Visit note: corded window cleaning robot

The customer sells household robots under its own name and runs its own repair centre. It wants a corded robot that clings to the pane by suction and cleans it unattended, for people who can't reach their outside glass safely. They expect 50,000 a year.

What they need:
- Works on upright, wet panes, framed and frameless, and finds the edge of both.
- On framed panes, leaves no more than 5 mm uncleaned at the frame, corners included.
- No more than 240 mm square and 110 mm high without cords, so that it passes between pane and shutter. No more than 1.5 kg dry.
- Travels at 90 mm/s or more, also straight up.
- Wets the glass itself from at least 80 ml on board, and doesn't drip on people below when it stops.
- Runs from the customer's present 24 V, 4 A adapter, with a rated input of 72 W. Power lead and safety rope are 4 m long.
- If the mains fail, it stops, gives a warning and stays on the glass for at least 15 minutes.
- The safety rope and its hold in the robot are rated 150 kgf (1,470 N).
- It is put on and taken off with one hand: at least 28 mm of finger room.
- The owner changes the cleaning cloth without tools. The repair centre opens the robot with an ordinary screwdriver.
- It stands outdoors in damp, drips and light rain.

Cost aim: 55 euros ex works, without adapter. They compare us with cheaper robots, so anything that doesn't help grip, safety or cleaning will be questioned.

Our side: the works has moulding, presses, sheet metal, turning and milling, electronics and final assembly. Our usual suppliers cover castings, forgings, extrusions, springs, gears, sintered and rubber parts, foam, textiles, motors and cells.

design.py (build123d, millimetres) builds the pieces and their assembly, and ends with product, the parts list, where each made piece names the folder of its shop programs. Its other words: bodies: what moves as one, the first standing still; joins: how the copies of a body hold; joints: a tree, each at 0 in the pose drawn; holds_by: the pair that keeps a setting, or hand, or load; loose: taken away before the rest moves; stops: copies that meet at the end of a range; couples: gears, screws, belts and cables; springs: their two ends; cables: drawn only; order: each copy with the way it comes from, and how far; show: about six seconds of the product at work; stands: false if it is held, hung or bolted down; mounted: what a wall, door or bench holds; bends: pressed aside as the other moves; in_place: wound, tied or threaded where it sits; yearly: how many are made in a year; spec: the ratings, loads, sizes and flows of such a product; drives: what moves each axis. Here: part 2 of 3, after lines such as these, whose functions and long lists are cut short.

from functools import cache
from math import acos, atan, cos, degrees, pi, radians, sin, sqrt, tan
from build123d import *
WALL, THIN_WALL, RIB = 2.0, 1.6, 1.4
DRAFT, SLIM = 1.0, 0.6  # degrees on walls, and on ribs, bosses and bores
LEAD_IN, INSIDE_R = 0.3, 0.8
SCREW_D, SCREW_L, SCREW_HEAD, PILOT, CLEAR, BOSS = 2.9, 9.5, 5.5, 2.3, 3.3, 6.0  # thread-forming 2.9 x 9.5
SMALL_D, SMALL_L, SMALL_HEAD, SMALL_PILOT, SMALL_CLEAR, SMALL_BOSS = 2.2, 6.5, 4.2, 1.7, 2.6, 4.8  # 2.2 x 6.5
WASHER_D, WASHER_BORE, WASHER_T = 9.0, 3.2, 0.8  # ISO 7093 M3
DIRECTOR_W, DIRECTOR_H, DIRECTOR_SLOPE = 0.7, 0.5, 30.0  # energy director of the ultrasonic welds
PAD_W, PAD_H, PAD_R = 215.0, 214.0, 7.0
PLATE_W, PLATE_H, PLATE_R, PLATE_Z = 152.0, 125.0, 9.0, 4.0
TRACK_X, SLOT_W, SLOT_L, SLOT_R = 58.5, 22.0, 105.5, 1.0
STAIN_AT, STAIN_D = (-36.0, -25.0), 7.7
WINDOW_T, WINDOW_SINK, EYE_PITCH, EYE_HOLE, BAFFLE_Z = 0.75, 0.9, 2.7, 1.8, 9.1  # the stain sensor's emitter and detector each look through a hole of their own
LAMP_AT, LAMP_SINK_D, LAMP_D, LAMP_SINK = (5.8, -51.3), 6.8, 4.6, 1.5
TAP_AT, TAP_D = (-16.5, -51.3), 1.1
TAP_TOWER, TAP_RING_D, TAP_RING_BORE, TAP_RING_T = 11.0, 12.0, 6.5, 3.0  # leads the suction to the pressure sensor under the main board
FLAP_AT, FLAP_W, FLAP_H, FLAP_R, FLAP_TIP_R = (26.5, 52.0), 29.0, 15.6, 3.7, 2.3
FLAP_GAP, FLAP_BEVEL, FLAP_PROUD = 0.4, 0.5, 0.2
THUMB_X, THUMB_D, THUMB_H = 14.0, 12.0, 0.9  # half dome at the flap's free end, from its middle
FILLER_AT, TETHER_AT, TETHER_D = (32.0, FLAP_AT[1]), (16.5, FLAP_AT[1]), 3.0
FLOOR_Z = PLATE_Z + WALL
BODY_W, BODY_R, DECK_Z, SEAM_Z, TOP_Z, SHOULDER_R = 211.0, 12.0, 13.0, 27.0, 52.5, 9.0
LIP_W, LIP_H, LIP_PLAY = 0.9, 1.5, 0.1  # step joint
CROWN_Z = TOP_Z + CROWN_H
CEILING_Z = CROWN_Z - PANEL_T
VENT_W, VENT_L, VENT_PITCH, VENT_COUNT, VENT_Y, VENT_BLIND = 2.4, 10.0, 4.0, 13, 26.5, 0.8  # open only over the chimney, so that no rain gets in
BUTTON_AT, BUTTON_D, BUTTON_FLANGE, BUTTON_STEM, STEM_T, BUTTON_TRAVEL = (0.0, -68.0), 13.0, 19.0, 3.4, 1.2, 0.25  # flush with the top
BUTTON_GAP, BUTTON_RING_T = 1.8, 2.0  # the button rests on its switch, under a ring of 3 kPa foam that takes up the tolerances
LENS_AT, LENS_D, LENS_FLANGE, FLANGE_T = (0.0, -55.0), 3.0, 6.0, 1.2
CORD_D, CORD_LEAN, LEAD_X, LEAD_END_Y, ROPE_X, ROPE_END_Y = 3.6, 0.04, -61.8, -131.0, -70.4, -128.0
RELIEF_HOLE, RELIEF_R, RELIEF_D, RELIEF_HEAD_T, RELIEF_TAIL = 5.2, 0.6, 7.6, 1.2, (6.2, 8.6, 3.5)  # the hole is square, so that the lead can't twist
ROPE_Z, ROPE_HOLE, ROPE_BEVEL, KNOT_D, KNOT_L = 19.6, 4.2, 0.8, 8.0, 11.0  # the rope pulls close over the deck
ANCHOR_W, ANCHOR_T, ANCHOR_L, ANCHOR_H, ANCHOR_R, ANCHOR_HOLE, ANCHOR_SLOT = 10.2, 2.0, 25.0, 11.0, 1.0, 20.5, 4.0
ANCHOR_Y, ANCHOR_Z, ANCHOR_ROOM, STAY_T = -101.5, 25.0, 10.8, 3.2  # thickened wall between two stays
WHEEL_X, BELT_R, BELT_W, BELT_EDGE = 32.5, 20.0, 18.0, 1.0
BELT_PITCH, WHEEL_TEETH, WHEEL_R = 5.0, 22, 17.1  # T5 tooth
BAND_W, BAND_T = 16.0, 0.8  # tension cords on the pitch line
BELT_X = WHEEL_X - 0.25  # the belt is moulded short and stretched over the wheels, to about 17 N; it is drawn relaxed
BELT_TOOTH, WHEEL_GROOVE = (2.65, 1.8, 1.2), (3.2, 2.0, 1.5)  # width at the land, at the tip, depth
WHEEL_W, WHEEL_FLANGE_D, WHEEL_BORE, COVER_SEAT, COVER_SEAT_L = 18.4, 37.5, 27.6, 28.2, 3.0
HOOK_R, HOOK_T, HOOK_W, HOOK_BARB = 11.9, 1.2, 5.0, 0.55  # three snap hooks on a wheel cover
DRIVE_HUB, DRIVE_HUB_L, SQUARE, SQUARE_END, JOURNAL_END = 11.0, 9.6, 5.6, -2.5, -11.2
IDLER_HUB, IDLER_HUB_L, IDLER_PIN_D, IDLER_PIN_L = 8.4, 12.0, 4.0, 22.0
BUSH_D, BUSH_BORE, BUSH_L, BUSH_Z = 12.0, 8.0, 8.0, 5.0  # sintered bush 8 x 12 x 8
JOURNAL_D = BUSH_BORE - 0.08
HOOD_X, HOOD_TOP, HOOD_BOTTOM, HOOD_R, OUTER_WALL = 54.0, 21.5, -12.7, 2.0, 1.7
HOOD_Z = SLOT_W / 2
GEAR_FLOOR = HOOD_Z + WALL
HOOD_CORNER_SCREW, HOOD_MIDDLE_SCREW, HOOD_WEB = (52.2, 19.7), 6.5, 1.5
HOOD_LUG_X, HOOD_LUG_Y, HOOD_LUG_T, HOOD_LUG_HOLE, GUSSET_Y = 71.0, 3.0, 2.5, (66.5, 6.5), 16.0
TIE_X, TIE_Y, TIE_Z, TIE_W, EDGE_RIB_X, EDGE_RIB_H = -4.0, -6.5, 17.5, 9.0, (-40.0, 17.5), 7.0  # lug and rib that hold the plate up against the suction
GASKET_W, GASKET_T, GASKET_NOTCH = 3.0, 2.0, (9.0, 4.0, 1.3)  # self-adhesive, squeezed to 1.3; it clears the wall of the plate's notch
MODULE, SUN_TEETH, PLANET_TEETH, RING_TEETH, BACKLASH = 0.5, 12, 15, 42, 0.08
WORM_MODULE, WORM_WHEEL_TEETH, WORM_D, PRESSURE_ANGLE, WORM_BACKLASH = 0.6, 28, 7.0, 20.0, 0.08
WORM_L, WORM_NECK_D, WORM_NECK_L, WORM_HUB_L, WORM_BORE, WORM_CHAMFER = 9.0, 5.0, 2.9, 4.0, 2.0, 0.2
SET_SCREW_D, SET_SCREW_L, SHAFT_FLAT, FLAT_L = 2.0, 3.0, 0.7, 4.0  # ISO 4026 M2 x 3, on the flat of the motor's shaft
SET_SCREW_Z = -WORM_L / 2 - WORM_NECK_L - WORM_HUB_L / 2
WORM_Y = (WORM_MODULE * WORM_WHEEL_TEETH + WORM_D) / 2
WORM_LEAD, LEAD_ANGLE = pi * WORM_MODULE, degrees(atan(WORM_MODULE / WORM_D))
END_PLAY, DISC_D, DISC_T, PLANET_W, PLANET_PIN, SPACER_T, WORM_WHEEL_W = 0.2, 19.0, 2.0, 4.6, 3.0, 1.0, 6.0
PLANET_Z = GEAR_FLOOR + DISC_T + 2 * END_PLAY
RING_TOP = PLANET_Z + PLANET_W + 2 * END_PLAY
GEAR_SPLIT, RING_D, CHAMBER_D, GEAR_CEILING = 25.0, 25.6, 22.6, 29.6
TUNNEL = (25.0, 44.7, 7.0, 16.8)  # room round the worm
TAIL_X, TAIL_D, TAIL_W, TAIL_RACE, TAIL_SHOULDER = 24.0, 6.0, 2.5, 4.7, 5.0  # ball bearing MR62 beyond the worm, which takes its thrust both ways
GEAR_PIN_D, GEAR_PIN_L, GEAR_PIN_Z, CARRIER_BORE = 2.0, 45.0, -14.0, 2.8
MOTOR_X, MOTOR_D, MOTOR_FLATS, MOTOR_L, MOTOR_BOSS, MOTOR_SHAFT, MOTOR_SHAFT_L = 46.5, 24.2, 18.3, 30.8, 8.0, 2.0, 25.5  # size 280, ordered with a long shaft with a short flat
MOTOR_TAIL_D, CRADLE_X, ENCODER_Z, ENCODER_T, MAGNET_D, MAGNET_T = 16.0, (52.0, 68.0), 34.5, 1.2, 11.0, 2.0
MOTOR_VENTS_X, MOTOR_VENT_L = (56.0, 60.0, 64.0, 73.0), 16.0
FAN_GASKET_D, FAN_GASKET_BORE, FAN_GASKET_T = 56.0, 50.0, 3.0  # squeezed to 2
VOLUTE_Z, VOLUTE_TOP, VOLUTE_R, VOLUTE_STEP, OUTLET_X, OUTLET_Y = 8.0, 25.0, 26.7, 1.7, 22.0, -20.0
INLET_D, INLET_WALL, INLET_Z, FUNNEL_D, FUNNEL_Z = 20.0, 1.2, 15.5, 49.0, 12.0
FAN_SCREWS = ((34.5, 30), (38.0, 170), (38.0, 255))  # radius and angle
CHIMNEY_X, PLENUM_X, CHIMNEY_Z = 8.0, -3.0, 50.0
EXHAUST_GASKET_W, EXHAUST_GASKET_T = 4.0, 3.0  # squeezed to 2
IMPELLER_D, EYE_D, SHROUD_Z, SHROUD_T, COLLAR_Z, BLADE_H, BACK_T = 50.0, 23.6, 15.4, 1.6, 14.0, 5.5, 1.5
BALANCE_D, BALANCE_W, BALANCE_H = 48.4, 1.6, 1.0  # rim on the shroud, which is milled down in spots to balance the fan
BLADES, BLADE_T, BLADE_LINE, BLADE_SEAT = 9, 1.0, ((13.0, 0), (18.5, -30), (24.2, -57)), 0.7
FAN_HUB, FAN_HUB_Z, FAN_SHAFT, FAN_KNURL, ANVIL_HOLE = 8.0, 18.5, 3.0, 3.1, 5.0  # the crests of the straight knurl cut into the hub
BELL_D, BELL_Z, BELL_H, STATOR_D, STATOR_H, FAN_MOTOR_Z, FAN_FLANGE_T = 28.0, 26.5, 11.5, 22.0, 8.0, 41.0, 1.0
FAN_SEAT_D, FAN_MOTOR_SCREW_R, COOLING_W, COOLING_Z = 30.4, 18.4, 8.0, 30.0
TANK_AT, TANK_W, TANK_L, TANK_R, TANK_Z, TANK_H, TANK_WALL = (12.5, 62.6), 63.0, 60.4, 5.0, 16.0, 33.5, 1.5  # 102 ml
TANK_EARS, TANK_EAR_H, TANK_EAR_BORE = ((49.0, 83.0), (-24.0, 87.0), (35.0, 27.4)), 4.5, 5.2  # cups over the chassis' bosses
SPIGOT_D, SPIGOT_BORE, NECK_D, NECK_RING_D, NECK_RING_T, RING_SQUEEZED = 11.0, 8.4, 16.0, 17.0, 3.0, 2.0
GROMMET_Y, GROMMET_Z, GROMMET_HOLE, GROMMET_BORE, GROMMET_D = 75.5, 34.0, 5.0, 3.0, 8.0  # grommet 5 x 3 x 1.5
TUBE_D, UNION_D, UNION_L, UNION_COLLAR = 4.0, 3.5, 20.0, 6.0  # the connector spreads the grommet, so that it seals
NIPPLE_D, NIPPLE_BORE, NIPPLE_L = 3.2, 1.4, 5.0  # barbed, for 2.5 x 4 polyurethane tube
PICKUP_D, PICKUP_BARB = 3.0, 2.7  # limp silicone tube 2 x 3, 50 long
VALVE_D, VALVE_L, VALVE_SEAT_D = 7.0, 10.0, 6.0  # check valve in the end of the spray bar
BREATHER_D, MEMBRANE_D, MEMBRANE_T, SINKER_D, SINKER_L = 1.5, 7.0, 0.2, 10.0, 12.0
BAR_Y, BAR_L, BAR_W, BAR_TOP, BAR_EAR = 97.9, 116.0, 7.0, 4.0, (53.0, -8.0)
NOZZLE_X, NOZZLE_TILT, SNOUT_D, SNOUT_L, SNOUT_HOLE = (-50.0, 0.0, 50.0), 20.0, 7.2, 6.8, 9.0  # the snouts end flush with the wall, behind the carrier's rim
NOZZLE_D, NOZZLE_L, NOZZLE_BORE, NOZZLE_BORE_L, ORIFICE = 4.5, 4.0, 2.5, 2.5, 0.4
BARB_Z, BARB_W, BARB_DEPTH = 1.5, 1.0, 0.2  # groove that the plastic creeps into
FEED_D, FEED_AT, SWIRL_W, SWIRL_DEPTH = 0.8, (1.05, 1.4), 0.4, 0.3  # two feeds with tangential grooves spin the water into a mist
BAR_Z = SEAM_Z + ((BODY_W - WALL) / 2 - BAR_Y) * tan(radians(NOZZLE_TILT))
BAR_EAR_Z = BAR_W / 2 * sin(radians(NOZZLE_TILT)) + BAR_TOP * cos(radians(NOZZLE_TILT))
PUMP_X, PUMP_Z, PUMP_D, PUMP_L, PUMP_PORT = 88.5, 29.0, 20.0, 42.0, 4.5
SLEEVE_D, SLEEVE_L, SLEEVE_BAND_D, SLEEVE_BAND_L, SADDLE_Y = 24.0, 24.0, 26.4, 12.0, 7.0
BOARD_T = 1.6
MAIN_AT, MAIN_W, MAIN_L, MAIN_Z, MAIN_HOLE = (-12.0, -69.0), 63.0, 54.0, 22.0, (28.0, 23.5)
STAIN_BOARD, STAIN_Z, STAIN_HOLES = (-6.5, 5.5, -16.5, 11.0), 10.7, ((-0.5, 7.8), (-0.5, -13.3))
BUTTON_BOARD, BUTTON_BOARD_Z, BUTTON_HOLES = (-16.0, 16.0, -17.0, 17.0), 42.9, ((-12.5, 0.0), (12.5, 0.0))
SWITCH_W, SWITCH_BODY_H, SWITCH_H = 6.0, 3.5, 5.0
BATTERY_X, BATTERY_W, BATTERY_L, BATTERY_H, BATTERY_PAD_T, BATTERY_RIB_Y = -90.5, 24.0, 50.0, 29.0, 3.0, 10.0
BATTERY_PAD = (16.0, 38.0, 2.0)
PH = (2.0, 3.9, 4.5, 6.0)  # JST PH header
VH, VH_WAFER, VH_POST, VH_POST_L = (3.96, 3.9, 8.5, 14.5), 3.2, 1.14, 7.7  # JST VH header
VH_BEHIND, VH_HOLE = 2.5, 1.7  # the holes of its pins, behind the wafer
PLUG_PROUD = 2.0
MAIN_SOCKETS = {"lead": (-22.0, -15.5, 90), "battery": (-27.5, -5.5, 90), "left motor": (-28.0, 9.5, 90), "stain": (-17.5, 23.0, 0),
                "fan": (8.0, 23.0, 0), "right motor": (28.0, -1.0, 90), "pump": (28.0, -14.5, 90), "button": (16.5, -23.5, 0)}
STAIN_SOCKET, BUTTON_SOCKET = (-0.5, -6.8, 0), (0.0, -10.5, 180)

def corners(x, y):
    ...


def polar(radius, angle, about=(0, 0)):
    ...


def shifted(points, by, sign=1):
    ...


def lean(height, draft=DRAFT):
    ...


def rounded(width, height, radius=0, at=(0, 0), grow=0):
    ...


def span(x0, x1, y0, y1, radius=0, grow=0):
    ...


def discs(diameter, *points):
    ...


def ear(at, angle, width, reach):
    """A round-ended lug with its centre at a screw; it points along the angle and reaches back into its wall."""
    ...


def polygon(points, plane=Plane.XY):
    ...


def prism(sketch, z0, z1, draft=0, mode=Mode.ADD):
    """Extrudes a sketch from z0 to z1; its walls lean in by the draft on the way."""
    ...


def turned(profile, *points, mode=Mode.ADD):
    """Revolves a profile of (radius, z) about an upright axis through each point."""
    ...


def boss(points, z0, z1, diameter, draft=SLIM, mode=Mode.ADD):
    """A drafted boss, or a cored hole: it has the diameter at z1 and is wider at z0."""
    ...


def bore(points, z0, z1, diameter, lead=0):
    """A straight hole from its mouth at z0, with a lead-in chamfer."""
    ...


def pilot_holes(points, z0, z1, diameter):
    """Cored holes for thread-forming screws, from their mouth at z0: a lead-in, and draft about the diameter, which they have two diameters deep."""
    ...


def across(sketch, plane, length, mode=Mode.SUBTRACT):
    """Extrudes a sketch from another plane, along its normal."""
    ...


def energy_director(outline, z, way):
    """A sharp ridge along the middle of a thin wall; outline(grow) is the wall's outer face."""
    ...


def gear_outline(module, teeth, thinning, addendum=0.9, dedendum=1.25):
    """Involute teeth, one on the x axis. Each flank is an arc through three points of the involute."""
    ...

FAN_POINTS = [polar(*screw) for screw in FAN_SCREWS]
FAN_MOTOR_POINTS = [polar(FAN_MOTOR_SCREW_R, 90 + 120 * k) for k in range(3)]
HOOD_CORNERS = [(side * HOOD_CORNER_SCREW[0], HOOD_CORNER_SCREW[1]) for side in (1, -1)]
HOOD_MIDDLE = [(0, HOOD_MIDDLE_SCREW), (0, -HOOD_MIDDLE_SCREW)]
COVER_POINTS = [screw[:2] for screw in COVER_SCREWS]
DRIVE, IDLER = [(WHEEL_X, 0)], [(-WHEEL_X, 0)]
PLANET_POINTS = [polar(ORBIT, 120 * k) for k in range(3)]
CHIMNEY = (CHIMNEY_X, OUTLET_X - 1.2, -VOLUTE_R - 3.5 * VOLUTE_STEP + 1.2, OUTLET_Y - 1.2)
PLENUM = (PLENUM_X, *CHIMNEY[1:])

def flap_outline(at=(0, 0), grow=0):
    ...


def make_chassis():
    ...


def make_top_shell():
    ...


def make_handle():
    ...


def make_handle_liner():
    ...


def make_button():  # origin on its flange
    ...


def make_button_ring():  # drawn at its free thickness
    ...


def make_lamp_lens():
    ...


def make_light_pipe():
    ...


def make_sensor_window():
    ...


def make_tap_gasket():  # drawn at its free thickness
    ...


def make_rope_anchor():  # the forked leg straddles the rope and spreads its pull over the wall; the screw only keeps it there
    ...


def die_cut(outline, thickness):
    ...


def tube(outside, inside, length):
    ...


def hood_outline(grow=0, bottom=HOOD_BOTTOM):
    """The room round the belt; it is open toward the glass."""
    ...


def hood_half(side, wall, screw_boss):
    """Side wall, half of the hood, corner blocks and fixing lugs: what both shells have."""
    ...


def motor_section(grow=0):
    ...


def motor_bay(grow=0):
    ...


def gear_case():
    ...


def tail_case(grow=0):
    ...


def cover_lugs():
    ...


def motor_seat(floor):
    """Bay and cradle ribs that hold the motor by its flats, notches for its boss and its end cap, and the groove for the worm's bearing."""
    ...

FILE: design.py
@cache
def make_geared_shell():
    case = gear_case() + tail_case(THIN_WALL) + motor_bay(THIN_WALL + 0.1) + cover_lugs()
    with BuildPart() as shell:
        hood_half(1, WALL, SMALL_BOSS)
        # step joint and two spigots, which set the outer shell
        prism((hood_outline(LIP_W) - hood_outline(lean(HOOD_Z, SLIM), HOOD_BOTTOM - 2)) & span(-HOOD_LUG_X, HOOD_LUG_X, HOOD_BOTTOM + 0.2, HOOD_TOP + WALL) - discs(2 * SMALL_BOSS, *HOOD_CORNERS), 0, -1)
        turned([(0, 0), (2, 0), (2, LEAD_IN - 1), (2 - LEAD_IN, -1), (0, -1)], *HOOD_MIDDLE)
        pilot_holes(HOOD_MIDDLE, -1, HOOD_Z, SMALL_PILOT)
        pilot_holes(HOOD_CORNERS, 0, HOOD_Z, SMALL_PILOT)
        # gear case with the ring gear, the worm's tunnel and the motor's bay
        prism(case, HOOD_Z, GEAR_FLOOR)
        prism(case, GEAR_FLOOR, GEAR_SPLIT, SLIM)
        prism(discs(CHAMBER_D, *DRIVE) + span(*TUNNEL), GEAR_SPLIT, RING_TOP, SLIM, Mode.SUBTRACT)
        prism(span(*TUNNEL[:2], TUNNEL[2] + 4.5, TUNNEL[3], grow=-0.1) - discs(RING_D, *DRIVE), RING_TOP, GEAR_FLOOR, SLIM, Mode.SUBTRACT)
        prism(Pos(WHEEL_X, 0) * gear_outline(MODULE, RING_TEETH, -BACKLASH / 2, 1.15, 0.7), RING_TOP, GEAR_FLOOR, mode=Mode.SUBTRACT)
        motor_seat(GEAR_FLOOR)
        prism(tail_case(), HOOD_Z, GEAR_SPLIT - TAIL_D / 2 - THIN_WALL, SLIM, Mode.SUBTRACT)
        bore(DRIVE, BUSH_Z, GEAR_FLOOR, BUSH_D - 0.1, LEAD_IN)
        pilot_holes(COVER_POINTS, GEAR_SPLIT, GEAR_FLOOR, SMALL_PILOT)
        # forked lug that ties the middle of the plate to the module
        prism(span(TIE_X - TIE_W / 2, TIE_X + TIE_W / 2, TIE_Y, TIE_Y + HOOD_LUG_T, grow=lean(TIE_Z - GEAR_FLOOR, SLIM)), GEAR_FLOOR, TIE_Z + BOSS / 2 + 0.5, SLIM)
        across(ear((TIE_X, TIE_Z), -90, CLEAR, BOSS), Plane.XZ.offset(1 - TIE_Y), -HOOD_LUG_T - 2)
    return shell.part


@cache
def make_outer_shell():
    back, seat_z = -HOOD_Z - OUTER_WALL, -BUSH_Z - BUSH_L
    with BuildPart() as shell:
        hood_half(-1, OUTER_WALL, SMALL_HEAD + 3)
        prism(hood_outline(LIP_W + LIP_PLAY, HOOD_BOTTOM - 2) - discs(2 * SMALL_BOSS - 0.4, *HOOD_CORNERS), 0, -1.1, mode=Mode.SUBTRACT)
        bore(HOOD_MIDDLE, 0, -1, 4.1)
        for points, web in ((HOOD_CORNERS, HOOD_WEB), (HOOD_MIDDLE, HOOD_WEB + 1)):
            boss(points, back, -web, SMALL_HEAD + 0.4, mode=Mode.SUBTRACT)
            bore(points, 0, -web, SMALL_CLEAR)
        # closed seat for the bush, with the seat of the gear pin in its floor
        boss(DRIVE, back, GEAR_PIN_Z - END_PLAY - 1.1, BUSH_D + 2.4, DRAFT)
        bore(DRIVE, -BUSH_Z, seat_z, BUSH_D - 0.1, LEAD_IN)
        boss(DRIVE, seat_z, JOURNAL_END - END_PLAY - 0.1, GEAR_PIN_D + 3, DRAFT)
        bore(DRIVE, JOURNAL_END - END_PLAY - 0.1, GEAR_PIN_Z - END_PLAY, GEAR_PIN_D + 0.04, LEAD_IN)
    return shell.part


@cache
def make_motor_cover():
    motor_ceiling, hub_z, pin_end = GEAR_SPLIT + MOTOR_FLATS / 2 + 0.6, GEAR_SPLIT + WORM_WHEEL_W / 2 + END_PLAY, GEAR_PIN_Z + GEAR_PIN_L + END_PLAY
    with BuildPart() as cover:
        prism(gear_case(), GEAR_SPLIT, GEAR_CEILING + THIN_WALL, DRAFT)
        prism(motor_bay(THIN_WALL + 0.1), GEAR_SPLIT, motor_ceiling + THIN_WALL, DRAFT)
        prism(tail_case(THIN_WALL), GEAR_SPLIT, GEAR_CEILING, DRAFT)
        prism(Sketch() + cover_lugs(), GEAR_SPLIT, GEAR_SPLIT + HOOD_WEB)
        prism(discs(CHAMBER_D - 0.15, *DRIVE) - span(0, 2 * WHEEL_X, TUNNEL[2] - 1, RING_D), GEAR_SPLIT, GEAR_SPLIT - 1)  # spigot
        prism(discs(CHAMBER_D - 2.4, *DRIVE) + span(*TUNNEL), GEAR_SPLIT - 1, GEAR_CEILING, DRAFT, Mode.SUBTRACT)
        motor_seat(motor_ceiling)
        prism(Sketch() + [rounded(VENT_W, MOTOR_VENT_L, 1, (x, WORM_Y)) for x in MOTOR_VENTS_X], motor_ceiling, motor_ceiling + THIN_WALL, mode=Mode.SUBTRACT)
        boss(DRIVE, GEAR_CEILING, hub_z, GEAR_PIN_D + 3, DRAFT)
        boss(DRIVE, GEAR_CEILING + THIN_WALL, pin_end + 1.1, GEAR_PIN_D + 3, DRAFT)
        bore(DRIVE, hub_z, pin_end, GEAR_PIN_D + 0.04, LEAD_IN)
        bore(COVER_POINTS, GEAR_SPLIT, GEAR_SPLIT + HOOD_WEB, SMALL_CLEAR)
    return cover.part


def belt_tooth(land, tip, depth, y):
    """A tooth, or the groove for one, that points from a land at y toward the wheel's centre."""
    return polygon([(-land / 2, y + 0.3), (-land / 2, y), (-tip / 2, y - depth), (tip / 2, y - depth), (land / 2, y), (land / 2, y + 0.3)])


def hook_rays(width):
    return Sketch() + [Rot(0, 0, 120 * k) * span(HOOK_R / 2, WHEEL_R, -width / 2, width / 2) for k in range(3)]


def wheel_rim():
    """Toothed rim, one flange, web, and the seat and windows for the cover. The drafted rim has its size in the middle;
    drive wheel and idler face opposite ways, so that both edges of the belt are equally taut."""
    half, widest = WHEEL_W / 2, WHEEL_R + lean(WHEEL_W / 2, SLIM)
    grooves = [Rot(0, 0, 360 * k / WHEEL_TEETH) * belt_tooth(*WHEEL_GROOVE, widest) for k in range(WHEEL_TEETH)]
    prism(discs(2 * widest, (0, 0)) - grooves, half, -half, SLIM)
    turned([(0, half), (WHEEL_FLANGE_D / 2, half), (WHEEL_FLANGE_D / 2, half + FLANGE_T - 0.4), (WHEEL_FLANGE_D / 2 - 0.4, half + FLANGE_T), (0, half + FLANGE_T)])
    boss([(0, 0)], half + FLANGE_T, WALL / 2, WHEEL_BORE, mode=Mode.SUBTRACT)
    boss([(0, 0)], -half, -WALL / 2, WHEEL_BORE, mode=Mode.SUBTRACT)
    boss([(0, 0)], -half, COVER_SEAT_L - half, COVER_SEAT, DRAFT, Mode.SUBTRACT)
    prism((discs(WHEEL_BORE - 0.1, (0, 0)) - discs(2 * HOOK_R - 0.2, (0, 0))) & hook_rays(HOOK_W + 0.3), -WALL / 2, WALL / 2, mode=Mode.SUBTRACT)


@cache
def make_drive_wheel():
    with BuildPart() as wheel:
        wheel_rim()
        # hub with a square socket, and a journal for the outer bush
        for side in (1, -1):
            boss([(0, 0)], side * WALL / 2, side * DRIVE_HUB_L / 2, DRIVE_HUB - 0.6)
        r = JOURNAL_D / 2
        turned([(0, -DRIVE_HUB_L / 2), (r, -DRIVE_HUB_L / 2), (r, JOURNAL_END + LEAD_IN), (r - LEAD_IN, JOURNAL_END), (0, JOURNAL_END)])
        prism(rounded(SQUARE + 0.2, SQUARE + 0.2, 0.4), DRIVE_HUB_L / 2, SQUARE_END - END_PLAY, SLIM, Mode.SUBTRACT)
        boss([(0, 0)], JOURNAL_END, SQUARE_END, GEAR_PIN_D + 1, DRAFT, Mode.SUBTRACT)
    return wheel.part


@cache
def make_idler():
    with BuildPart() as wheel:
        wheel_rim()
        for side in (1, -1):
            boss([(0, 0)], side * WALL / 2, side * IDLER_HUB_L / 2, IDLER_HUB)
        bore([(0, 0)], IDLER_HUB_L / 2, -IDLER_HUB_L / 2, IDLER_PIN_D + 0.2, LEAD_IN)
    return wheel.part


CATCH_Z = (WHEEL_W + WALL) / 2 + END_PLAY


@cache
def make_wheel_cover():
    seat, rim, end, tip = COVER_SEAT / 2 - 0.1, WHEEL_FLANGE_D / 2, COVER_SEAT_L - END_PLAY, CATCH_Z + 2
    with BuildPart() as cover:
        turned([(0, -FLANGE_T), (rim - 0.4, -FLANGE_T), (rim, 0.4 - FLANGE_T), (rim, 0), (seat, 0), (seat, end - LEAD_IN), (seat - LEAD_IN, end), (0, end)])
        with BuildPart():  # hooks that catch behind the wheel's web
            turned([(HOOK_R - HOOK_BARB, end), (HOOK_R + HOOK_T + lean(tip - end), end), (HOOK_R + HOOK_T, tip), (HOOK_R + 0.2, tip), (HOOK_R - HOOK_BARB, CATCH_Z + 0.5)])
            prism(hook_rays(HOOK_W), end, tip, DRAFT, Mode.INTERSECT)
        boss([(0, 0)], -FLANGE_T, CATCH_Z, 2 * HOOK_R, DRAFT, Mode.SUBTRACT)
    return cover.part


def belt_section(outside):
    """The belt without its teeth, from the wheels out to a radius."""
    with BuildSketch() as section:
        SlotCenterToCenter(2 * BELT_X, 2 * outside)
        SlotCenterToCenter(2 * BELT_X, 2 * WHEEL_R, mode=Mode.SUBTRACT)
    return section.sketch


def belt_teeth():
    tooth, half_turn = belt_tooth(*BELT_TOOTH, WHEEL_R), WHEEL_TEETH // 2
    straight = round(2 * WHEEL_X / BELT_PITCH)
    places = [Pos(BELT_X * (2 * k / straight - 1), 0) for k in range(straight)]
    places += [Pos(BELT_X, 0) * Rot(0, 0, -180 * k / half_turn) for k in range(half_turn)]
    return [Rot(0, 0, turn) * place * tooth for turn in (0, 180) for place in places]


@cache
def make_belt_cord():  # open cords, which the silicone flows through, are drawn as a closed band
    with BuildPart() as band:
        extrude(belt_section(WHEEL_R + BAND_T) - belt_teeth(), BAND_W / 2, both=True)
    return band.part


@cache
def make_belt():
    with BuildPart() as belt:
        extrude(belt_section(BELT_R) + belt_teeth(), BELT_W / 2, both=True)
        fillet([edge for face in belt.faces().filter_by(Axis.Z) for edge in face.outer_wire().edges()], BELT_EDGE)
        add(make_belt_cord(), mode=Mode.SUBTRACT)
    return belt.part


def gasket_points():
    x, y, (mouth, floor, depth) = SLOT_W / 2 + GASKET_W, SLOT_L / 2 + GASKET_W, GASKET_NOTCH
    return [*corners(x, y), (x, -mouth / 2), (x - depth, -floor / 2), (x - depth, floor / 2), (x, mouth / 2)]


@cache
def make_track_gasket():
    return die_cut(polygon(gasket_points()) - rounded(SLOT_W, SLOT_L, SLOT_R), GASKET_T)


def square_outline():
    return rounded(SQUARE, SQUARE, 1.2, grow=lean(BUSH_Z - SQUARE_END, SLIM) / 2)


@cache
def make_planet_carrier():
    disc_z, journal_r = GEAR_FLOOR + END_PLAY, JOURNAL_D / 2
    with BuildPart() as carrier:
        turned([(0, BUSH_Z), (journal_r, BUSH_Z), (journal_r, disc_z), (DISC_D / 2, disc_z), (DISC_D / 2, disc_z + DISC_T), (0, disc_z + DISC_T)])
        prism(square_outline(), BUSH_Z, SQUARE_END, SLIM)
        prism(discs(PLANET_PIN, *PLANET_POINTS), disc_z + DISC_T, RING_TOP + SPACER_T - 0.1)
        boss([(0, 0)], disc_z + DISC_T, SQUARE_END, CARRIER_BORE, mode=Mode.SUBTRACT)
    return carrier.part


@cache
def make_planet():
    with BuildPart() as planet:
        extrude(gear_outline(MODULE, PLANET_TEETH, BACKLASH / 2), PLANET_W)
        bore([(0, 0)], PLANET_W, 0, PLANET_PIN + 0.15, LEAD_IN)
    return planet.part


@cache
def make_gear_spacer():
    return die_cut(discs(DISC_D, (0, 0)) - discs(MODULE * (SUN_TEETH + 3), (0, 0)) - discs(PLANET_PIN + 0.2, *PLANET_POINTS), SPACER_T)


@cache
def make_worm_wheel():  # right-hand helical teeth at the worm's lead angle, and the sun gear
    low, high = GEAR_SPLIT - WORM_WHEEL_W / 2, GEAR_SPLIT + WORM_WHEEL_W / 2
    twist = degrees(WORM_WHEEL_W * tan(radians(LEAD_ANGLE)) / (WORM_MODULE * WORM_WHEEL_TEETH / 2))
    teeth = Pos(0, 0, low) * Rot(0, 0, -twist / 2) * gear_outline(WORM_MODULE, WORM_WHEEL_TEETH, WORM_BACKLASH, 1.0)
    with BuildPart() as wheel:
        add(Solid.extrude_linear_with_rotation(teeth.face(), (0, 0, low), (0, 0, WORM_WHEEL_W), twist))
        turned([(0, low), (DISC_D / 4, low), (DISC_D / 4, RING_TOP + SPACER_T + END_PLAY), (0, RING_TOP + SPACER_T + END_PLAY)])
        prism(gear_outline(MODULE, SUN_TEETH, BACKLASH / 2), low, PLANET_Z)
        turned([(2.6, high), (6.0, high), (5.9, low + WALL), (2.7, low + WALL)], mode=Mode.SUBTRACT)
        bore([(0, 0)], high, PLANET_Z, GEAR_PIN_D + 0.12, LEAD_IN)
    return wheel.part


WORM_TIP_R, WORM_ROOT_R = WORM_D / 2 + WORM_MODULE, WORM_D / 2 - 1.25 * WORM_MODULE


def worm_gap(radius):
    return WORM_LEAD / 2 + 2 * (radius - WORM_D / 2) * tan(radians(PRESSURE_ANGLE))


@cache
def make_worm():  # single start, right hand
    start, hub, outside, neck = SET_SCREW_Z - WORM_HUB_L / 2, SET_SCREW_Z + WORM_HUB_L / 2, WORM_TIP_R + 0.2, WORM_NECK_D / 2
    with BuildLine() as path:
        Helix(WORM_LEAD, WORM_LEAD, WORM_D / 2)
    with BuildPart() as one_turn:
        section = polygon([(r, side * worm_gap(r) / 2) for r, side in ((WORM_ROOT_R, -1), (outside, -1), (outside, 1), (WORM_ROOT_R, 1))], Plane.XZ)
        sweep(section, path.line, is_frenet=True)
    with BuildPart() as worm:
        turned([(0, start), (WORM_TIP_R, start), (WORM_TIP_R, hub), (neck, hub), (neck, -WORM_L / 2), (WORM_TIP_R, -WORM_L / 2),
                (WORM_TIP_R, WORM_L / 2 - 0.5), (WORM_TIP_R - 0.5, WORM_L / 2), (0, WORM_L / 2)])
        for k in range(-3, 3):
            add(Pos(0, 0, k * WORM_LEAD) * one_turn.part, mode=Mode.SUBTRACT, clean=False)
        bore([(0, 0)], WORM_L / 2, start, WORM_BORE, WORM_CHAMFER)
        across(discs(SET_SCREW_D, (0, SET_SCREW_Z)), Plane.YZ, outside)
    return worm.part


@cache
def make_track_motor():  # can, end cap and encoder board; the front face lies on z = 0
    with BuildPart() as motor:
        prism(motor_section(), 0, -MOTOR_L)
        fillet(motor.faces().sort_by(Axis.Z)[-1].edges(), 0.9)
        prism(discs(MOTOR_BOSS, (0, 0)), 0, 2)
        prism(discs(MOTOR_BOSS, (0, 0)) + rounded(MOTOR_TAIL_D - 2, 2.4), -MOTOR_L, -ENCODER_Z)
        prism(motor_section(-0.5), -ENCODER_Z, -ENCODER_Z - ENCODER_T)
        bore([(0, 0)], 2, -ENCODER_Z - ENCODER_T, MOTOR_SHAFT + 0.06)
    return motor.part


@cache
def make_motor_shaft():  # with the encoder's magnet
    r, magnet, flat = MOTOR_SHAFT / 2 - 0.01, -ENCODER_Z - ENCODER_T - 0.8, MOTOR_X - WHEEL_X + SET_SCREW_Z
    with BuildPart() as shaft:
        turned([(0, MOTOR_SHAFT_L), (r - 0.2, MOTOR_SHAFT_L), (r, MOTOR_SHAFT_L - 0.2), (r, magnet), (MAGNET_D / 2, magnet), (MAGNET_D / 2, magnet - MAGNET_T), (0, magnet - MAGNET_T)])
        prism(span(SHAFT_FLAT, MOTOR_SHAFT, -MOTOR_SHAFT, MOTOR_SHAFT), flat - FLAT_L / 2, flat + FLAT_L / 2, mode=Mode.SUBTRACT)
    return shaft.part


@cache
def make_bearing_inner_ring():  # with the balls and shields
    return tube(TAIL_RACE - 0.1, MOTOR_SHAFT, TAIL_W)


@cache
def make_bearing_outer_ring():
    return tube(TAIL_D, TAIL_RACE, TAIL_W)


# ================================================================ fan
def volute_outline(grow=0):
    """A spiral of four arcs, with the outlet toward +X."""
    h = VOLUTE_STEP / 2
    arcs = [(centre, VOLUTE_R + k * VOLUTE_STEP + grow, 90 * k) for k, centre in enumerate(corners(h, h))]
    tongue_y, end_y, end_x = OUTLET_Y + grow, -h - arcs[3][1], OUTLET_X + grow
    tongue = (h + sqrt(arcs[0][1] ** 2 - (tongue_y - h) ** 2), tongue_y)
    with BuildSketch() as sketch:
        with BuildLine():
            for centre, radius, end in arcs:
                ThreePointArc(polar(radius, end - 90, centre) if end else tongue, polar(radius, end - 20, centre), polar(radius, end, centre))
            Polyline((h, end_y), (end_x, end_y), (end_x, tongue_y), tongue)
        make_face()
    return sketch.sketch


def fan_ears():
    return Sketch() + [ear(polar(radius, angle), angle, BOSS + 1.5, radius - VOLUTE_R) for radius, angle in FAN_SCREWS]


@cache
def make_volute():
    floor, throat, lip = VOLUTE_Z + THIN_WALL, INLET_D / 2, INLET_D / 2 + INLET_WALL
    with BuildPart() as volute:
        prism(volute_outline(THIN_WALL), VOLUTE_TOP, VOLUTE_Z, SLIM)
        prism(fan_ears(), VOLUTE_TOP, VOLUTE_TOP - THIN_WALL)
        prism(volute_outline(), VOLUTE_TOP, floor, SLIM, Mode.SUBTRACT)
        # inlet funnel
        turned([(0, floor), (FUNNEL_D / 2, floor), (lip + 0.1, FUNNEL_Z + RIB), (lip, INLET_Z), (0, INLET_Z)])
        turned([(0, VOLUTE_Z), (FUNNEL_D / 2, VOLUTE_Z), (throat + 1, FUNNEL_Z - 0.3), (throat + 0.1, FUNNEL_Z + 0.6), (throat, INLET_Z), (0, INLET_Z)], mode=Mode.SUBTRACT)
        bore(FAN_POINTS, VOLUTE_TOP, VOLUTE_TOP - THIN_WALL, CLEAR)
    return volute.part


@cache
def make_volute_lid():
    top = VOLUTE_TOP + THIN_WALL
    with BuildPart() as lid:
        prism(volute_outline(THIN_WALL) + fan_ears(), VOLUTE_TOP, top)
        prism(volute_outline(-0.15) - volute_outline(-1.15), VOLUTE_TOP, VOLUTE_TOP - 0.8)  # lip that sets it in the volute
        # collar that carries the motor
        prism(discs(FAN_SEAT_D + 2 * THIN_WALL, (0, 0)) + [ear(p, 90 + 120 * k, SMALL_BOSS + 0.2, 3) for k, p in enumerate(FAN_MOTOR_POINTS)], top, FAN_MOTOR_Z, SLIM)
        boss([(0, 0)], FAN_MOTOR_Z, VOLUTE_TOP, FAN_SEAT_D - 2 * lean(FAN_MOTOR_Z - VOLUTE_TOP), DRAFT, Mode.SUBTRACT)
        pilot_holes(FAN_MOTOR_POINTS, FAN_MOTOR_Z, FAN_MOTOR_Z - 7 * SMALL_PILOT, SMALL_PILOT)
        # slots through which the impeller draws cooling air over the motor
        reach = FAN_SEAT_D / 2 + THIN_WALL + 0.5
        prism(Sketch() + [Rot(0, 0, 30 + 120 * k) * span(0, reach, -COOLING_W / 2, COOLING_W / 2) for k in range(3)], FAN_MOTOR_Z, COOLING_Z, DRAFT, Mode.SUBTRACT)
        # chimney, which widens under the vents
        prism(span(*PLENUM, 1, WALL), top, CHIMNEY_Z, SLIM)
        prism(span(*PLENUM, 1, lean(CHIMNEY_Z - top, SLIM)), CHIMNEY_Z, top, SLIM, Mode.SUBTRACT)
        prism(span(*CHIMNEY, 1), top, VOLUTE_TOP, mode=Mode.SUBTRACT)
        bore(FAN_POINTS, VOLUTE_TOP, top, CLEAR)
    return lid.part


def blade_outlines(grow=0):
    with BuildSketch() as blade:
        with BuildLine(mode=Mode.PRIVATE) as line:
            ThreePointArc(*[polar(*point) for point in BLADE_LINE])
        SlotArc(line.edge(), BLADE_T + 2 * grow)
    return Sketch() + [Rot(0, 0, 360 * k / BLADES) * blade.sketch for k in range(BLADES)]


BACK_Z = SHROUD_Z + SHROUD_T + BLADE_H


@cache
def make_impeller():  # back plate, hub and swept blades with their energy directors
    shoulder = SHROUD_Z + SHROUD_T - BLADE_SEAT + DIRECTOR_H
    with BuildPart() as impeller:
        prism(discs(IMPELLER_D, (0, 0)), BACK_Z, BACK_Z + BACK_T)
        prism(blade_outlines(lean(BLADE_H, SLIM)), BACK_Z, shoulder, SLIM)
        prism(blade_outlines((DIRECTOR_W - BLADE_T) / 2), shoulder, shoulder - DIRECTOR_H, DIRECTOR_SLOPE)
        boss([(0, 0)], BACK_Z, FAN_HUB_Z, FAN_HUB - 2, 12)
        boss([(0, 0)], BACK_Z + BACK_T, BELL_Z, FAN_HUB - 1, DRAFT)
        bore([(0, 0)], BELL_Z, FAN_HUB_Z, FAN_SHAFT, LEAD_IN)
    return impeller.part


@cache
def make_impeller_shroud():
    eye, top = EYE_D / 2, SHROUD_Z + SHROUD_T
    with BuildPart() as shroud:
        turned([(eye, COLLAR_Z), (eye + INLET_WALL, COLLAR_Z), (eye + INLET_WALL, SHROUD_Z), (IMPELLER_D / 2, SHROUD_Z), (IMPELLER_D / 2, top), (eye, top)])
        prism(discs(BALANCE_D, (0, 0)) - discs(BALANCE_D - 2 * BALANCE_W, (0, 0)), SHROUD_Z, SHROUD_Z - BALANCE_H)
        prism(blade_outlines(0.04), top, top - BLADE_SEAT, mode=Mode.SUBTRACT)  # the blades are welded into these grooves
    return shroud.part


@cache
def make_fan_gasket():  # drawn at its free thickness
    return die_cut(discs(FAN_GASKET_D, (0, 0)) - discs(FAN_GASKET_BORE, (0, 0)), FAN_GASKET_T)


def exhaust_window():
    return PLENUM[1] - PLENUM[0] + 2 * LEAD_IN, PLENUM[3] - PLENUM[2] + 2 * LEAD_IN, 1


@cache
def make_exhaust_gasket():  # drawn at its free thickness
    return die_cut(rounded(*exhaust_window(), grow=EXHAUST_GASKET_W) - rounded(*exhaust_window()), EXHAUST_GASKET_T)


@cache
def make_fan_stator():  # flange, driver board, bearing tower and windings
    shaft, stack, top, board = FAN_SHAFT / 2 + 0.03, BELL_Z + 2.5, FAN_MOTOR_Z + FAN_FLANGE_T, FAN_SEAT_D / 2 - 0.1
    with BuildPart() as stator:
        prism(discs(FAN_SEAT_D + 2, (0, 0)) + [ear(p, 90 + 120 * k, SMALL_BOSS + 1, 4) for k, p in enumerate(FAN_MOTOR_POINTS)], FAN_MOTOR_Z, top)
        turned([(shaft, BELL_Z + 1.5), (4.5, BELL_Z + 1.5), (4.5, stack), (STATOR_D / 2, stack), (STATOR_D / 2, stack + STATOR_H), (4.5, stack + STATOR_H),
                (4.5, FAN_MOTOR_Z - BOARD_T), (board, FAN_MOTOR_Z - BOARD_T), (board, FAN_MOTOR_Z), (shaft, FAN_MOTOR_Z)])
        prism(rounded(8, 6, 0.5, (-8, -7)), top, top + 4)  # lead outlet
        bore(FAN_MOTOR_POINTS, FAN_MOTOR_Z, top, SMALL_CLEAR)
        bore([(0, 0)], FAN_MOTOR_Z, top, ANVIL_HOLE)  # an anvil backs the shaft's end here while the impeller is pressed on
    return stator.part


@cache
def make_fan_rotor():  # bell with its magnets, and the knurled shaft
    shaft, knurl, magnet = FAN_SHAFT / 2, FAN_KNURL / 2, STATOR_D / 2 + 0.4
    with BuildPart() as rotor:
        turned([(0, FAN_HUB_Z), (knurl - LEAD_IN, FAN_HUB_Z), (knurl, FAN_HUB_Z + LEAD_IN), (knurl, BELL_Z), (BELL_D / 2, BELL_Z), (BELL_D / 2, BELL_Z + BELL_H),
                (magnet, BELL_Z + BELL_H), (magnet, BELL_Z + 1.2), (shaft, BELL_Z + 1.2), (shaft, FAN_MOTOR_Z + 0.5), (0, FAN_MOTOR_Z + 0.5)])
    return rotor.part


# ================================================================ water
def tank_outline(grow=0):
    return rounded(TANK_W, TANK_L, TANK_R, grow=grow)


TANK_RIM = TANK_WALL + DIRECTOR_H

GROMMET_X = TANK_W / 2 - lean(GROMMET_Z - TANK_Z - TANK_RIM, DRAFT)


@cache
def make_tank():
    with BuildPart() as tank:
        prism(tank_outline(), TANK_RIM, TANK_H, DRAFT)
        fillet(tank.edges().group_by(Axis.Z)[-1], 3)
        with BuildPart(mode=Mode.SUBTRACT) as room:
            prism(tank_outline(-TANK_WALL), TANK_RIM, TANK_H - TANK_WALL, DRAFT)
            fillet(room.edges().group_by(Axis.Z)[-1], 3 - TANK_WALL)
        across(discs(GROMMET_HOLE, (0, 0)), Plane((TANK_W / 2 - 3, GROMMET_Y - TANK_AT[1], GROMMET_Z - TANK_Z), z_dir=(1, 0, 0)), 4)
        bore([(0, 0)], TANK_H, TANK_H - TANK_WALL, BREATHER_D)
    return tank.part


@cache
def make_tank_base():
    ears, filler = shifted(TANK_EARS, TANK_AT, -1), shifted([FILLER_AT], TANK_AT, -1)
    shoulder, end = FLOOR_Z + WALL + RING_SQUEEZED - TANK_Z, FLOOR_Z + 0.2 - TANK_Z
    with BuildPart() as base:
        prism(tank_outline() + [ear(p, angle, TANK_EAR_BORE + 2 * TANK_WALL + 0.4, 10) for p, angle in zip(ears, (0, 180, -90))], 0, TANK_WALL)
        prism(tank_outline(-TANK_WALL - LIP_PLAY) - tank_outline(-TANK_WALL - LIP_PLAY - 1), TANK_WALL, TANK_RIM + 1)  # tongue of the weld
        energy_director(tank_outline, TANK_WALL, 1)
        boss(ears, TANK_WALL, TANK_EAR_H + TANK_WALL, TANK_EAR_BORE + 2 * TANK_WALL, DRAFT)
        boss(ears, 0, TANK_EAR_H, TANK_EAR_BORE, DRAFT, Mode.SUBTRACT)
        # filler neck
        boss(filler, 0, shoulder, NECK_D, DRAFT)
        turned([(0, shoulder), (SPIGOT_D / 2, shoulder), (SPIGOT_D / 2 - lean(shoulder - end), end + LEAD_IN), (SPIGOT_D / 2 - LEAD_IN, end), (0, end)], *filler)
        boss(filler, TANK_WALL, shoulder + WALL, NECK_D - 2 * TANK_WALL, DRAFT, Mode.SUBTRACT)
        boss(filler, end, shoulder + WALL, SPIGOT_BORE - 2 * lean(shoulder + WALL - end), DRAFT, Mode.SUBTRACT)
        bore(ears, TANK_EAR_H, TANK_EAR_H + TANK_WALL, SMALL_CLEAR)
    return base.part


@cache
def make_filler_plug():  # origin on the floor of its recess
    face = -WALL - FLAP_PROUD
    stopper, stud = shifted([FILLER_AT, TETHER_AT], FLAP_AT, -1)
    dome_r = (THUMB_D**2 / 4 + THUMB_H**2) / (2 * THUMB_H)
    with BuildPart() as plug:
        prism(flap_outline(), 0, face)
        fillet(plug.edges().group_by(Axis.Z)[0], 0.4)
        with BuildPart():
            with Locations((THUMB_X, 0, face + dome_r - THUMB_H)):
                Sphere(dome_r)
            prism(flap_outline(grow=-0.4), face, face - 1, mode=Mode.INTERSECT)
        # hollow stopper and tether stud
        r, neck = SPIGOT_BORE / 2 + 0.2, TETHER_D / 2 + 0.05
        turned([(r - THIN_WALL, 0), (r, 0), (r, 4.5), (r - 0.6, 5.5), (r - THIN_WALL, 5.5)], stopper)
        turned([(0, 0), (neck, 0), (neck, WALL), (neck + 0.5, WALL), (neck + 0.5, WALL + 0.5), (neck - 0.5, WALL + 2.5), (0, WALL + 2.5)], stud)
    return plug.part


def snout_plane(x, along=0):
    return Plane((x, along, 0), (1, 0, 0), (0, 1, 0))


def bar_outline(grow=0):
    return rounded(BAR_L, BAR_W, 2.5, grow=grow)


def press_seat(mouth, diameter, depth):
    """A bore with a lead-in, behind a plane."""
    across(discs(diameter, (0, 0)), mouth, -depth)
    with Locations(mouth.location):
        Cone(diameter / 2 - LEAD_IN, diameter / 2 + LEAD_IN, 2 * LEAD_IN, align=(Align.CENTER, Align.CENTER, Align.MAX), mode=Mode.SUBTRACT)


LEVEL = Rot(NOZZLE_TILT, 0, 0)  # the bar is tilted toward the glass; its ears lie level


@cache
def make_spray_bar():
    ears = [tuple((LEVEL * Pos(side * BAR_EAR[0], BAR_EAR[1], BAR_EAR_Z - THIN_WALL / 2)).position)[:2] for side in (1, -1)]
    inlet = Plane((BAR_L / 2 - 2, 0, 0), z_dir=(1, 0, 0))
    with BuildPart() as bar:
        prism(bar_outline(), BAR_TOP, -BAR_TOP, DRAFT)
        with BuildPart():
            prism(Sketch() + [ear(p, -90, SMALL_BOSS + 1, -p[1] - 1) - rounded(SMALL_CLEAR, SMALL_CLEAR + 0.4, 1.2, p) for p in ears], BAR_TOP, -BAR_TOP)
            across(rounded(2 * BAR_L, BAR_L), Plane(LEVEL).offset(BAR_EAR_Z - THIN_WALL), THIN_WALL, Mode.INTERSECT)
        with Locations(*[snout_plane(x, 2.5).location for x in NOZZLE_X]):
            Cone(SNOUT_D / 2 + lean(SNOUT_L - 2.5), SNOUT_D / 2, SNOUT_L - 2.5, align=(Align.CENTER, Align.CENTER, Align.MIN))
        with Locations(inlet.location):
            Cone(VALVE_SEAT_D / 2 + lean(NIPPLE_L + 2), VALVE_SEAT_D / 2, NIPPLE_L + 2, align=(Align.CENTER, Align.CENTER, Align.MIN))
        prism(bar_outline(-TANK_WALL), BAR_TOP, TANK_WALL - BAR_TOP, DRAFT, Mode.SUBTRACT)
        for x in NOZZLE_X:
            seat = snout_plane(x, SNOUT_L - NOZZLE_L)
            press_seat(snout_plane(x, SNOUT_L), NOZZLE_D - 0.1, NOZZLE_L)
            for turn in (Rot(0, 0, 0), Rot(0, 0, 180)):
                across(turn * discs(FEED_D, FEED_AT), snout_plane(x), SNOUT_L - NOZZLE_L)
                across(turn * span(FEED_AT[0] - SWIRL_W / 2, FEED_AT[0] + SWIRL_W / 2, 0, FEED_AT[1]), seat, -SWIRL_DEPTH)
        press_seat(inlet.offset(NIPPLE_L + 2), NIPPLE_D - 0.1, NIPPLE_L + 3)
    return bar.part


@cache
def make_spray_bar_lid():
    with BuildPart() as lid:
        prism(bar_outline(), 0, TANK_WALL)
        prism(bar_outline(-TANK_WALL - LIP_PLAY), 0, -DIRECTOR_H - 0.5)  # tongue of the weld
        energy_director(bar_outline, 0, -1)
    return lid.part


@cache
def make_nozzle():  # the water enters at z = 0
    r, point = NOZZLE_D / 2, (NOZZLE_BORE - ORIFICE) / 2 / tan(radians(59))
    with BuildPart() as nozzle:
        barb = [(r, BARB_Z), (r - BARB_DEPTH, BARB_Z), (r - BARB_DEPTH, BARB_Z + BARB_W), (r, BARB_Z + BARB_W)]
        turned([(NOZZLE_BORE / 2, 0), (r - LEAD_IN, 0), (r, LEAD_IN), *barb, (r, NOZZLE_L), (ORIFICE / 2, NOZZLE_L), (ORIFICE / 2, NOZZLE_BORE_L + point), (NOZZLE_BORE / 2, NOZZLE_BORE_L)])
    return nozzle.part


@cache
def make_pump_sleeve():
    half = [(PUMP_D / 2 - 0.2, SLEEVE_L / 2), (SLEEVE_D / 2, SLEEVE_L / 2), (SLEEVE_D / 2, SLEEVE_BAND_L / 2), (SLEEVE_BAND_D / 2, SLEEVE_BAND_L / 2)]
    with BuildPart() as sleeve:
        turned(half + [(r, -z) for r, z in half[::-1]])
    return sleeve.part


def nipples(points, z, way):
    """Barbed nipples for the tube."""
    r = NIPPLE_D / 2
    turned([(radius, z + way * along) for radius, along in ((NIPPLE_BORE / 2, 0), (r, 0), (r, 1.5), (r - 0.3, 1.5), (r - 0.3, 2.5), (r, 2.5), (r - 0.5, NIPPLE_L), (NIPPLE_BORE / 2, NIPPLE_L))], *points)


@cache
def make_check_valve():  # the water leaves at z = 0; spring and poppet are left out
    with BuildPart() as valve:
        add(tube(VALVE_D, NIPPLE_BORE, VALVE_L))
        nipples([(0, 0)], 0, -1)
        nipples([(0, 0)], VALVE_L, 1)
    return valve.part


@cache
def make_pump():  # motor and diaphragm head with two ports
    r, end = PUMP_D / 2, PUMP_L / 2
    with BuildPart() as pump:
        turned([(0, -end), (r - 1, -end), (r, 1 - end), (r, end - 0.5), (r - 0.5, end), (0, end)])
        nipples([(PUMP_PORT, 0), (-PUMP_PORT, 0)], end, 1)
    return pump.part


@cache
def make_grommet():  # the wall's outer face lies on z = 0
    inner, groove, outer, t = GROMMET_BORE / 2, GROMMET_HOLE / 2, GROMMET_D / 2, TANK_WALL
    with BuildPart() as grommet:
        turned([(inner, t), (outer - 0.5, t), (outer, t - 0.5), (outer, 0), (groove, 0), (groove, -t), (outer, -t), (outer, 0.5 - 2 * t), (outer - 0.5, -2 * t), (inner, -2 * t)])
    return grommet.part


@cache
def make_tube_connector():  # its collar seats on z = 0
    bore_r, r, collar, end = NIPPLE_BORE / 2, UNION_D / 2, UNION_COLLAR / 2, UNION_L / 2
    barbs = [[(crest - 0.2, side * (end - 3)), (crest, side * (end - 3)), (crest - 0.4, side * end), (bore_r, side * end)] for side, crest in ((1, r), (-1, PICKUP_BARB / 2))]
    with BuildPart() as connector:
        turned([(PICKUP_BARB / 2 - 0.2, -NIPPLE_L), (r, -NIPPLE_L), (r, 0), (collar, 0), (collar, 1), (r - 0.2, 1), *barbs[0], *barbs[1][::-1]])
    return connector.part


@cache
def make_neck_gasket():  # drawn at its free thickness
    return die_cut(discs(NECK_RING_D, (0, 0)) - discs(SPIGOT_D + 0.5, (0, 0)), NECK_RING_T)


@cache
def make_vent_membrane():
    return die_cut(discs(MEMBRANE_D, (0, 0)), MEMBRANE_T)


@cache
def make_sinker():
    return tube(SINKER_D, PICKUP_D, SINKER_L)


# ================================================================ electrics
def board(outline, holes, lead_holes=()):
    with BuildPart() as part:
        extrude(outline, BOARD_T)
        bore(holes, 0, BOARD_T, 2.7)
        if lead_holes:
            bore(lead_holes, 0, BOARD_T, VH_HOLE)
    return part.part


@cache
def make_main_board():
    x, y, _ = MAIN_SOCKETS["lead"]
    return board(rounded(MAIN_W, MAIN_L, 2), corners(*MAIN_HOLE), [(x + VH_BEHIND, y + side * VH[0] / 2) for side in (1, -1)])


@cache
def make_stain_board():  # the sensor looks down from the origin
    return board(span(*STAIN_BOARD, 2), STAIN_HOLES)


@cache
def make_button_board():  # the switch stands on the origin
    return board(span(*BUTTON_BOARD, 2), BUTTON_HOLES)


def plug_outline(series, pins, grow=0):
    """The plug's section, with the key on one side."""
    length, width = series[0] * (pins - 1) + series[1], series[2]
    return rounded(length - 1.4, width - 1.6, grow=grow) + span(-0.8, 0.8, 0, width / 2 - 0.1, grow=grow)


@cache
def make_socket(series, pins):
    with BuildPart() as socket:
        prism(rounded(series[0] * (pins - 1) + series[1], series[2]), 0, series[3])
        prism(plug_outline(series, pins, 0.1), series[3], THIN_WALL, mode=Mode.SUBTRACT)
    return socket.part


@cache
def make_plug(series, pins):
    with BuildPart() as plug:
        prism(plug_outline(series, pins), THIN_WALL, series[3] + PLUG_PROUD)
        prism(rounded(series[0] * (pins - 1) + series[1] - 0.2, series[2] - 1), series[3] + PLUG_PROUD - 1, series[3] + PLUG_PROUD)
    return plug.part


def lead_posts(grow=0):
    return Sketch() + [rounded(VH_POST, VH_POST, at=(side * VH[0] / 2, 0), grow=grow) for side in (1, -1)]


@cache
def make_lead_socket():  # wafer and two posts
    with BuildPart() as socket:
        prism(rounded(VH[0] + VH[1], VH[2]), 0, VH_WAFER)
        prism(lead_posts(), VH_WAFER, VH_WAFER + VH_POST_L)
    return socket.part


@cache
def make_lead_plug():  # its latch, which also keys it, is left out
    with BuildPart() as plug:
        prism(rounded(VH[0] + VH[1], VH[2] - 1), VH_WAFER, VH[3] + PLUG_PROUD)
        prism(lead_posts(0.03), VH_WAFER, VH_WAFER + VH_POST_L + 1, mode=Mode.SUBTRACT)
    return plug.part


@cache
def make_switch():
    with BuildPart() as switch:
        prism(rounded(SWITCH_W, SWITCH_W), 0, SWITCH_BODY_H)
        bore([(0, 0)], SWITCH_BODY_H, SWITCH_BODY_H - 1.3, BUTTON_STEM + 0.2)
    return switch.part


@cache
def make_switch_plunger():
    with BuildPart() as plunger:
        prism(discs(BUTTON_STEM, (0, 0)), SWITCH_BODY_H - 0.8, SWITCH_H)
    return plunger.part


@cache
def make_battery():
    with BuildPart() as battery:
        prism(rounded(BATTERY_W, BATTERY_L), 0, BATTERY_H)
        fillet(battery.edges(), 2)
    return battery.part


@cache
def make_battery_pad():
    return die_cut(rounded(*BATTERY_PAD), BATTERY_PAD_T)


@cache
def make_strain_relief():  # moulded on the lead; the outer flange seats on z = 0
    flange, inside = RELIEF_D / 2, -WALL - END_PLAY
    with BuildPart() as bush:
        turned([(0, RELIEF_HEAD_T), (flange - 0.5, RELIEF_HEAD_T), (flange, RELIEF_HEAD_T - 0.5), (flange, 0), (0, 0)])
        prism(rounded(RELIEF_HOLE, RELIEF_HOLE, RELIEF_R, grow=-0.02), 0, inside)
        prism(rounded(*RELIEF_TAIL[:2], RELIEF_R), inside, inside - RELIEF_TAIL[2])
        bore([(0, 0)], RELIEF_HEAD_T, inside - RELIEF_TAIL[2], CORD_D)
    return bush.part


@cache
def make_rope_knot():  # figure-of-eight knot, drawn as a barrel
    with BuildPart() as knot:
        prism(discs(KNOT_D, (0, 0)), 0, KNOT_L)
        fillet(knot.edges().filter_by(GeomType.CIRCLE), 1.5)
        bore([(0, 0)], 0, KNOT_L, CORD_D)
    return knot.part


# ================================================================ standard parts
@cache
def make_screw(diameter, length, head):
    r, high = diameter / 2, 0.83 * diameter
    with BuildPart() as screw:
        turned([(0, -length), (0.2 * r, -length), (r, 0.8 * diameter - length), (r, 0), (head / 2, 0), (head / 2, 0.58 * high), (0.33 * head, high), (0, high)])
        prism(rounded(0.5 * head, 0.12 * head) + rounded(0.12 * head, 0.5 * head), high, 0.45 * high, mode=Mode.SUBTRACT)
    return screw.part


@cache
def make_set_screw():
    r = SET_SCREW_D / 2
    with BuildPart() as screw:
        turned([(0, -SET_SCREW_L), (0.75 * r, -SET_SCREW_L), (r, 0.25 * r - SET_SCREW_L), (r, 0), (0, 0)])
        with BuildSketch():
            RegularPolygon(0.45 * r, 6, major_radius=False)
        extrude(amount=-1.2 * r, mode=Mode.SUBTRACT)
    return screw.part


@cache
def make_pin(diameter, length):
    with BuildPart() as pin:
        prism(discs(diameter, (0, 0)), 0, length)
        chamfer(pin.edges().filter_by(GeomType.CIRCLE), diameter / 10)
    return pin.part


@cache
def make_bush():
    with BuildPart() as bush:
        add(tube(BUSH_D, BUSH_BORE, BUSH_L))
        chamfer(bush.edges().filter_by(GeomType.CIRCLE), 0.4)
    return bush.part


@cache
def make_washer():
    return tube(WASHER_D, WASHER_BORE, WASHER_T)


# ================================================================ places
ROBOT = Pos(0, 0, PAD_H / 2) * Rot(-90, 0, 0)  # upright, as on a pane, with the pad toward -y
FLIP = Rot(180, 0, 0)
RIGHT = Plane((TRACK_X, 0, BELT_R), (0, -1, 0), (-1, 0, 0)).location
TRACKS = [ROBOT * RIGHT, ROBOT * Rot(0, 0, 180) * RIGHT]
OUTPUTS = [track * Pos(WHEEL_X, 0, 0) for track in TRACKS]
IDLERS = [track * Pos(-WHEEL_X, 0, 0) for track in TRACKS]
MOTORS = [track * Plane((MOTOR_X, WORM_Y, GEAR_SPLIT), (0, -1, 0), (-1, 0, 0)).location for track in TRACKS]
WORMS = [motor * Pos(0, 0, MOTOR_X - WHEEL_X) for motor in MOTORS]
TAILS = [motor * Pos(0, 0, MOTOR_X - TAIL_X) for motor in MOTORS]
PLANETS = [output * Pos(*point, PLANET_Z) for output in OUTPUTS for point in PLANET_POINTS]


def at(point, z):
    return ROBOT * Pos(*point, z)


def facing(origin, way, across_way=None):
    return ROBOT * Plane(origin, x_dir=across_way, z_dir=way).location


def socket_place(board_place, x, y, turn, side_entry=None):
    upright = board_place * Pos(x, y, BOARD_T) * Rot(0, 0, turn)
    return upright * Pos(0, 0, side_entry[2] / 2) * Rot(-90, 0, 180) if side_entry else upright


TANK, BAR, HANDLE = at(TANK_AT, TANK_Z), at((0, BAR_Y), BAR_Z) * LEVEL.inverse(), at((0, 0), CROWN_Z)
PUMP = ROBOT * Plane((PUMP_X, 0, PUMP_Z), (1, 0, 0), (0, 1, 0)).location
MAIN, STAIN, KEYPAD = at(MAIN_AT, MAIN_Z), at(STAIN_AT, STAIN_Z), at(BUTTON_AT, BUTTON_BOARD_Z)
SOCKETS = {name: socket_place(MAIN, *place, VH if name == "lead" else None) for name, place in MAIN_SOCKETS.items()}
SOCKETS["sensor"], SOCKETS["keypad"] = socket_place(STAIN, *STAIN_SOCKET), socket_place(KEYPAD, *BUTTON_SOCKET, PH)
UNION = facing((TANK_AT[0] + GROMMET_X + TANK_WALL, GROMMET_Y, GROMMET_Z), (1, 0, 0))
VALVE = BAR * Plane((BAR_L / 2 + NIPPLE_L, 0, 0), z_dir=(1, 0, 0)).location
SINKER_AT = (TANK_AT[0] - 16, TANK_AT[1] + TANK_L / 2 - TANK_WALL - 1 - SINKER_D / 2, TANK_Z + 9)

if __name__ == "__main__":
    screw, small_screw = make_screw(SCREW_D, SCREW_L, SCREW_HEAD), make_screw(SMALL_D, SMALL_L, SMALL_HEAD)
    assembly = Compound(children=[
        ROBOT * make_chassis(),  # Chassis-1
        ROBOT * make_top_shell(),  # Top shell-1
        HANDLE * make_handle(),  # Handle-1
        HANDLE * make_handle_liner(),  # Handle liner-1
        at(BUTTON_AT, CEILING_Z - BUTTON_GAP) * make_button(),  # Button-1
        at(BUTTON_AT, CEILING_Z - BUTTON_GAP) * make_button_ring(),  # Button ring-1
        at(LENS_AT, CEILING_Z) * FLIP * make_lamp_lens(),  # Lamp lens-1
        at(LAMP_AT, FLOOR_Z) * make_light_pipe(),  # Light pipe-1
        at(STAIN_AT, PLATE_Z + WINDOW_SINK - WINDOW_T) * make_sensor_window(),  # Sensor window-1
        at(TAP_AT, MAIN_Z - TAP_RING_T) * make_tap_gasket(),  # Tap gasket-1
        at((ROPE_X, ANCHOR_Y), ANCHOR_Z + ANCHOR_T) * Rot(0, 180, 0) * make_rope_anchor(),  # Rope anchor-1
        facing((ROPE_X, ANCHOR_Y + ANCHOR_T, ROPE_Z), (0, 1, 0)) * make_rope_knot(),  # Rope knot-1
        facing((LEAD_X, -BODY_W / 2, SEAM_Z), (0, -1, 0), (1, 0, 0)) * make_strain_relief(),  # Strain relief-1
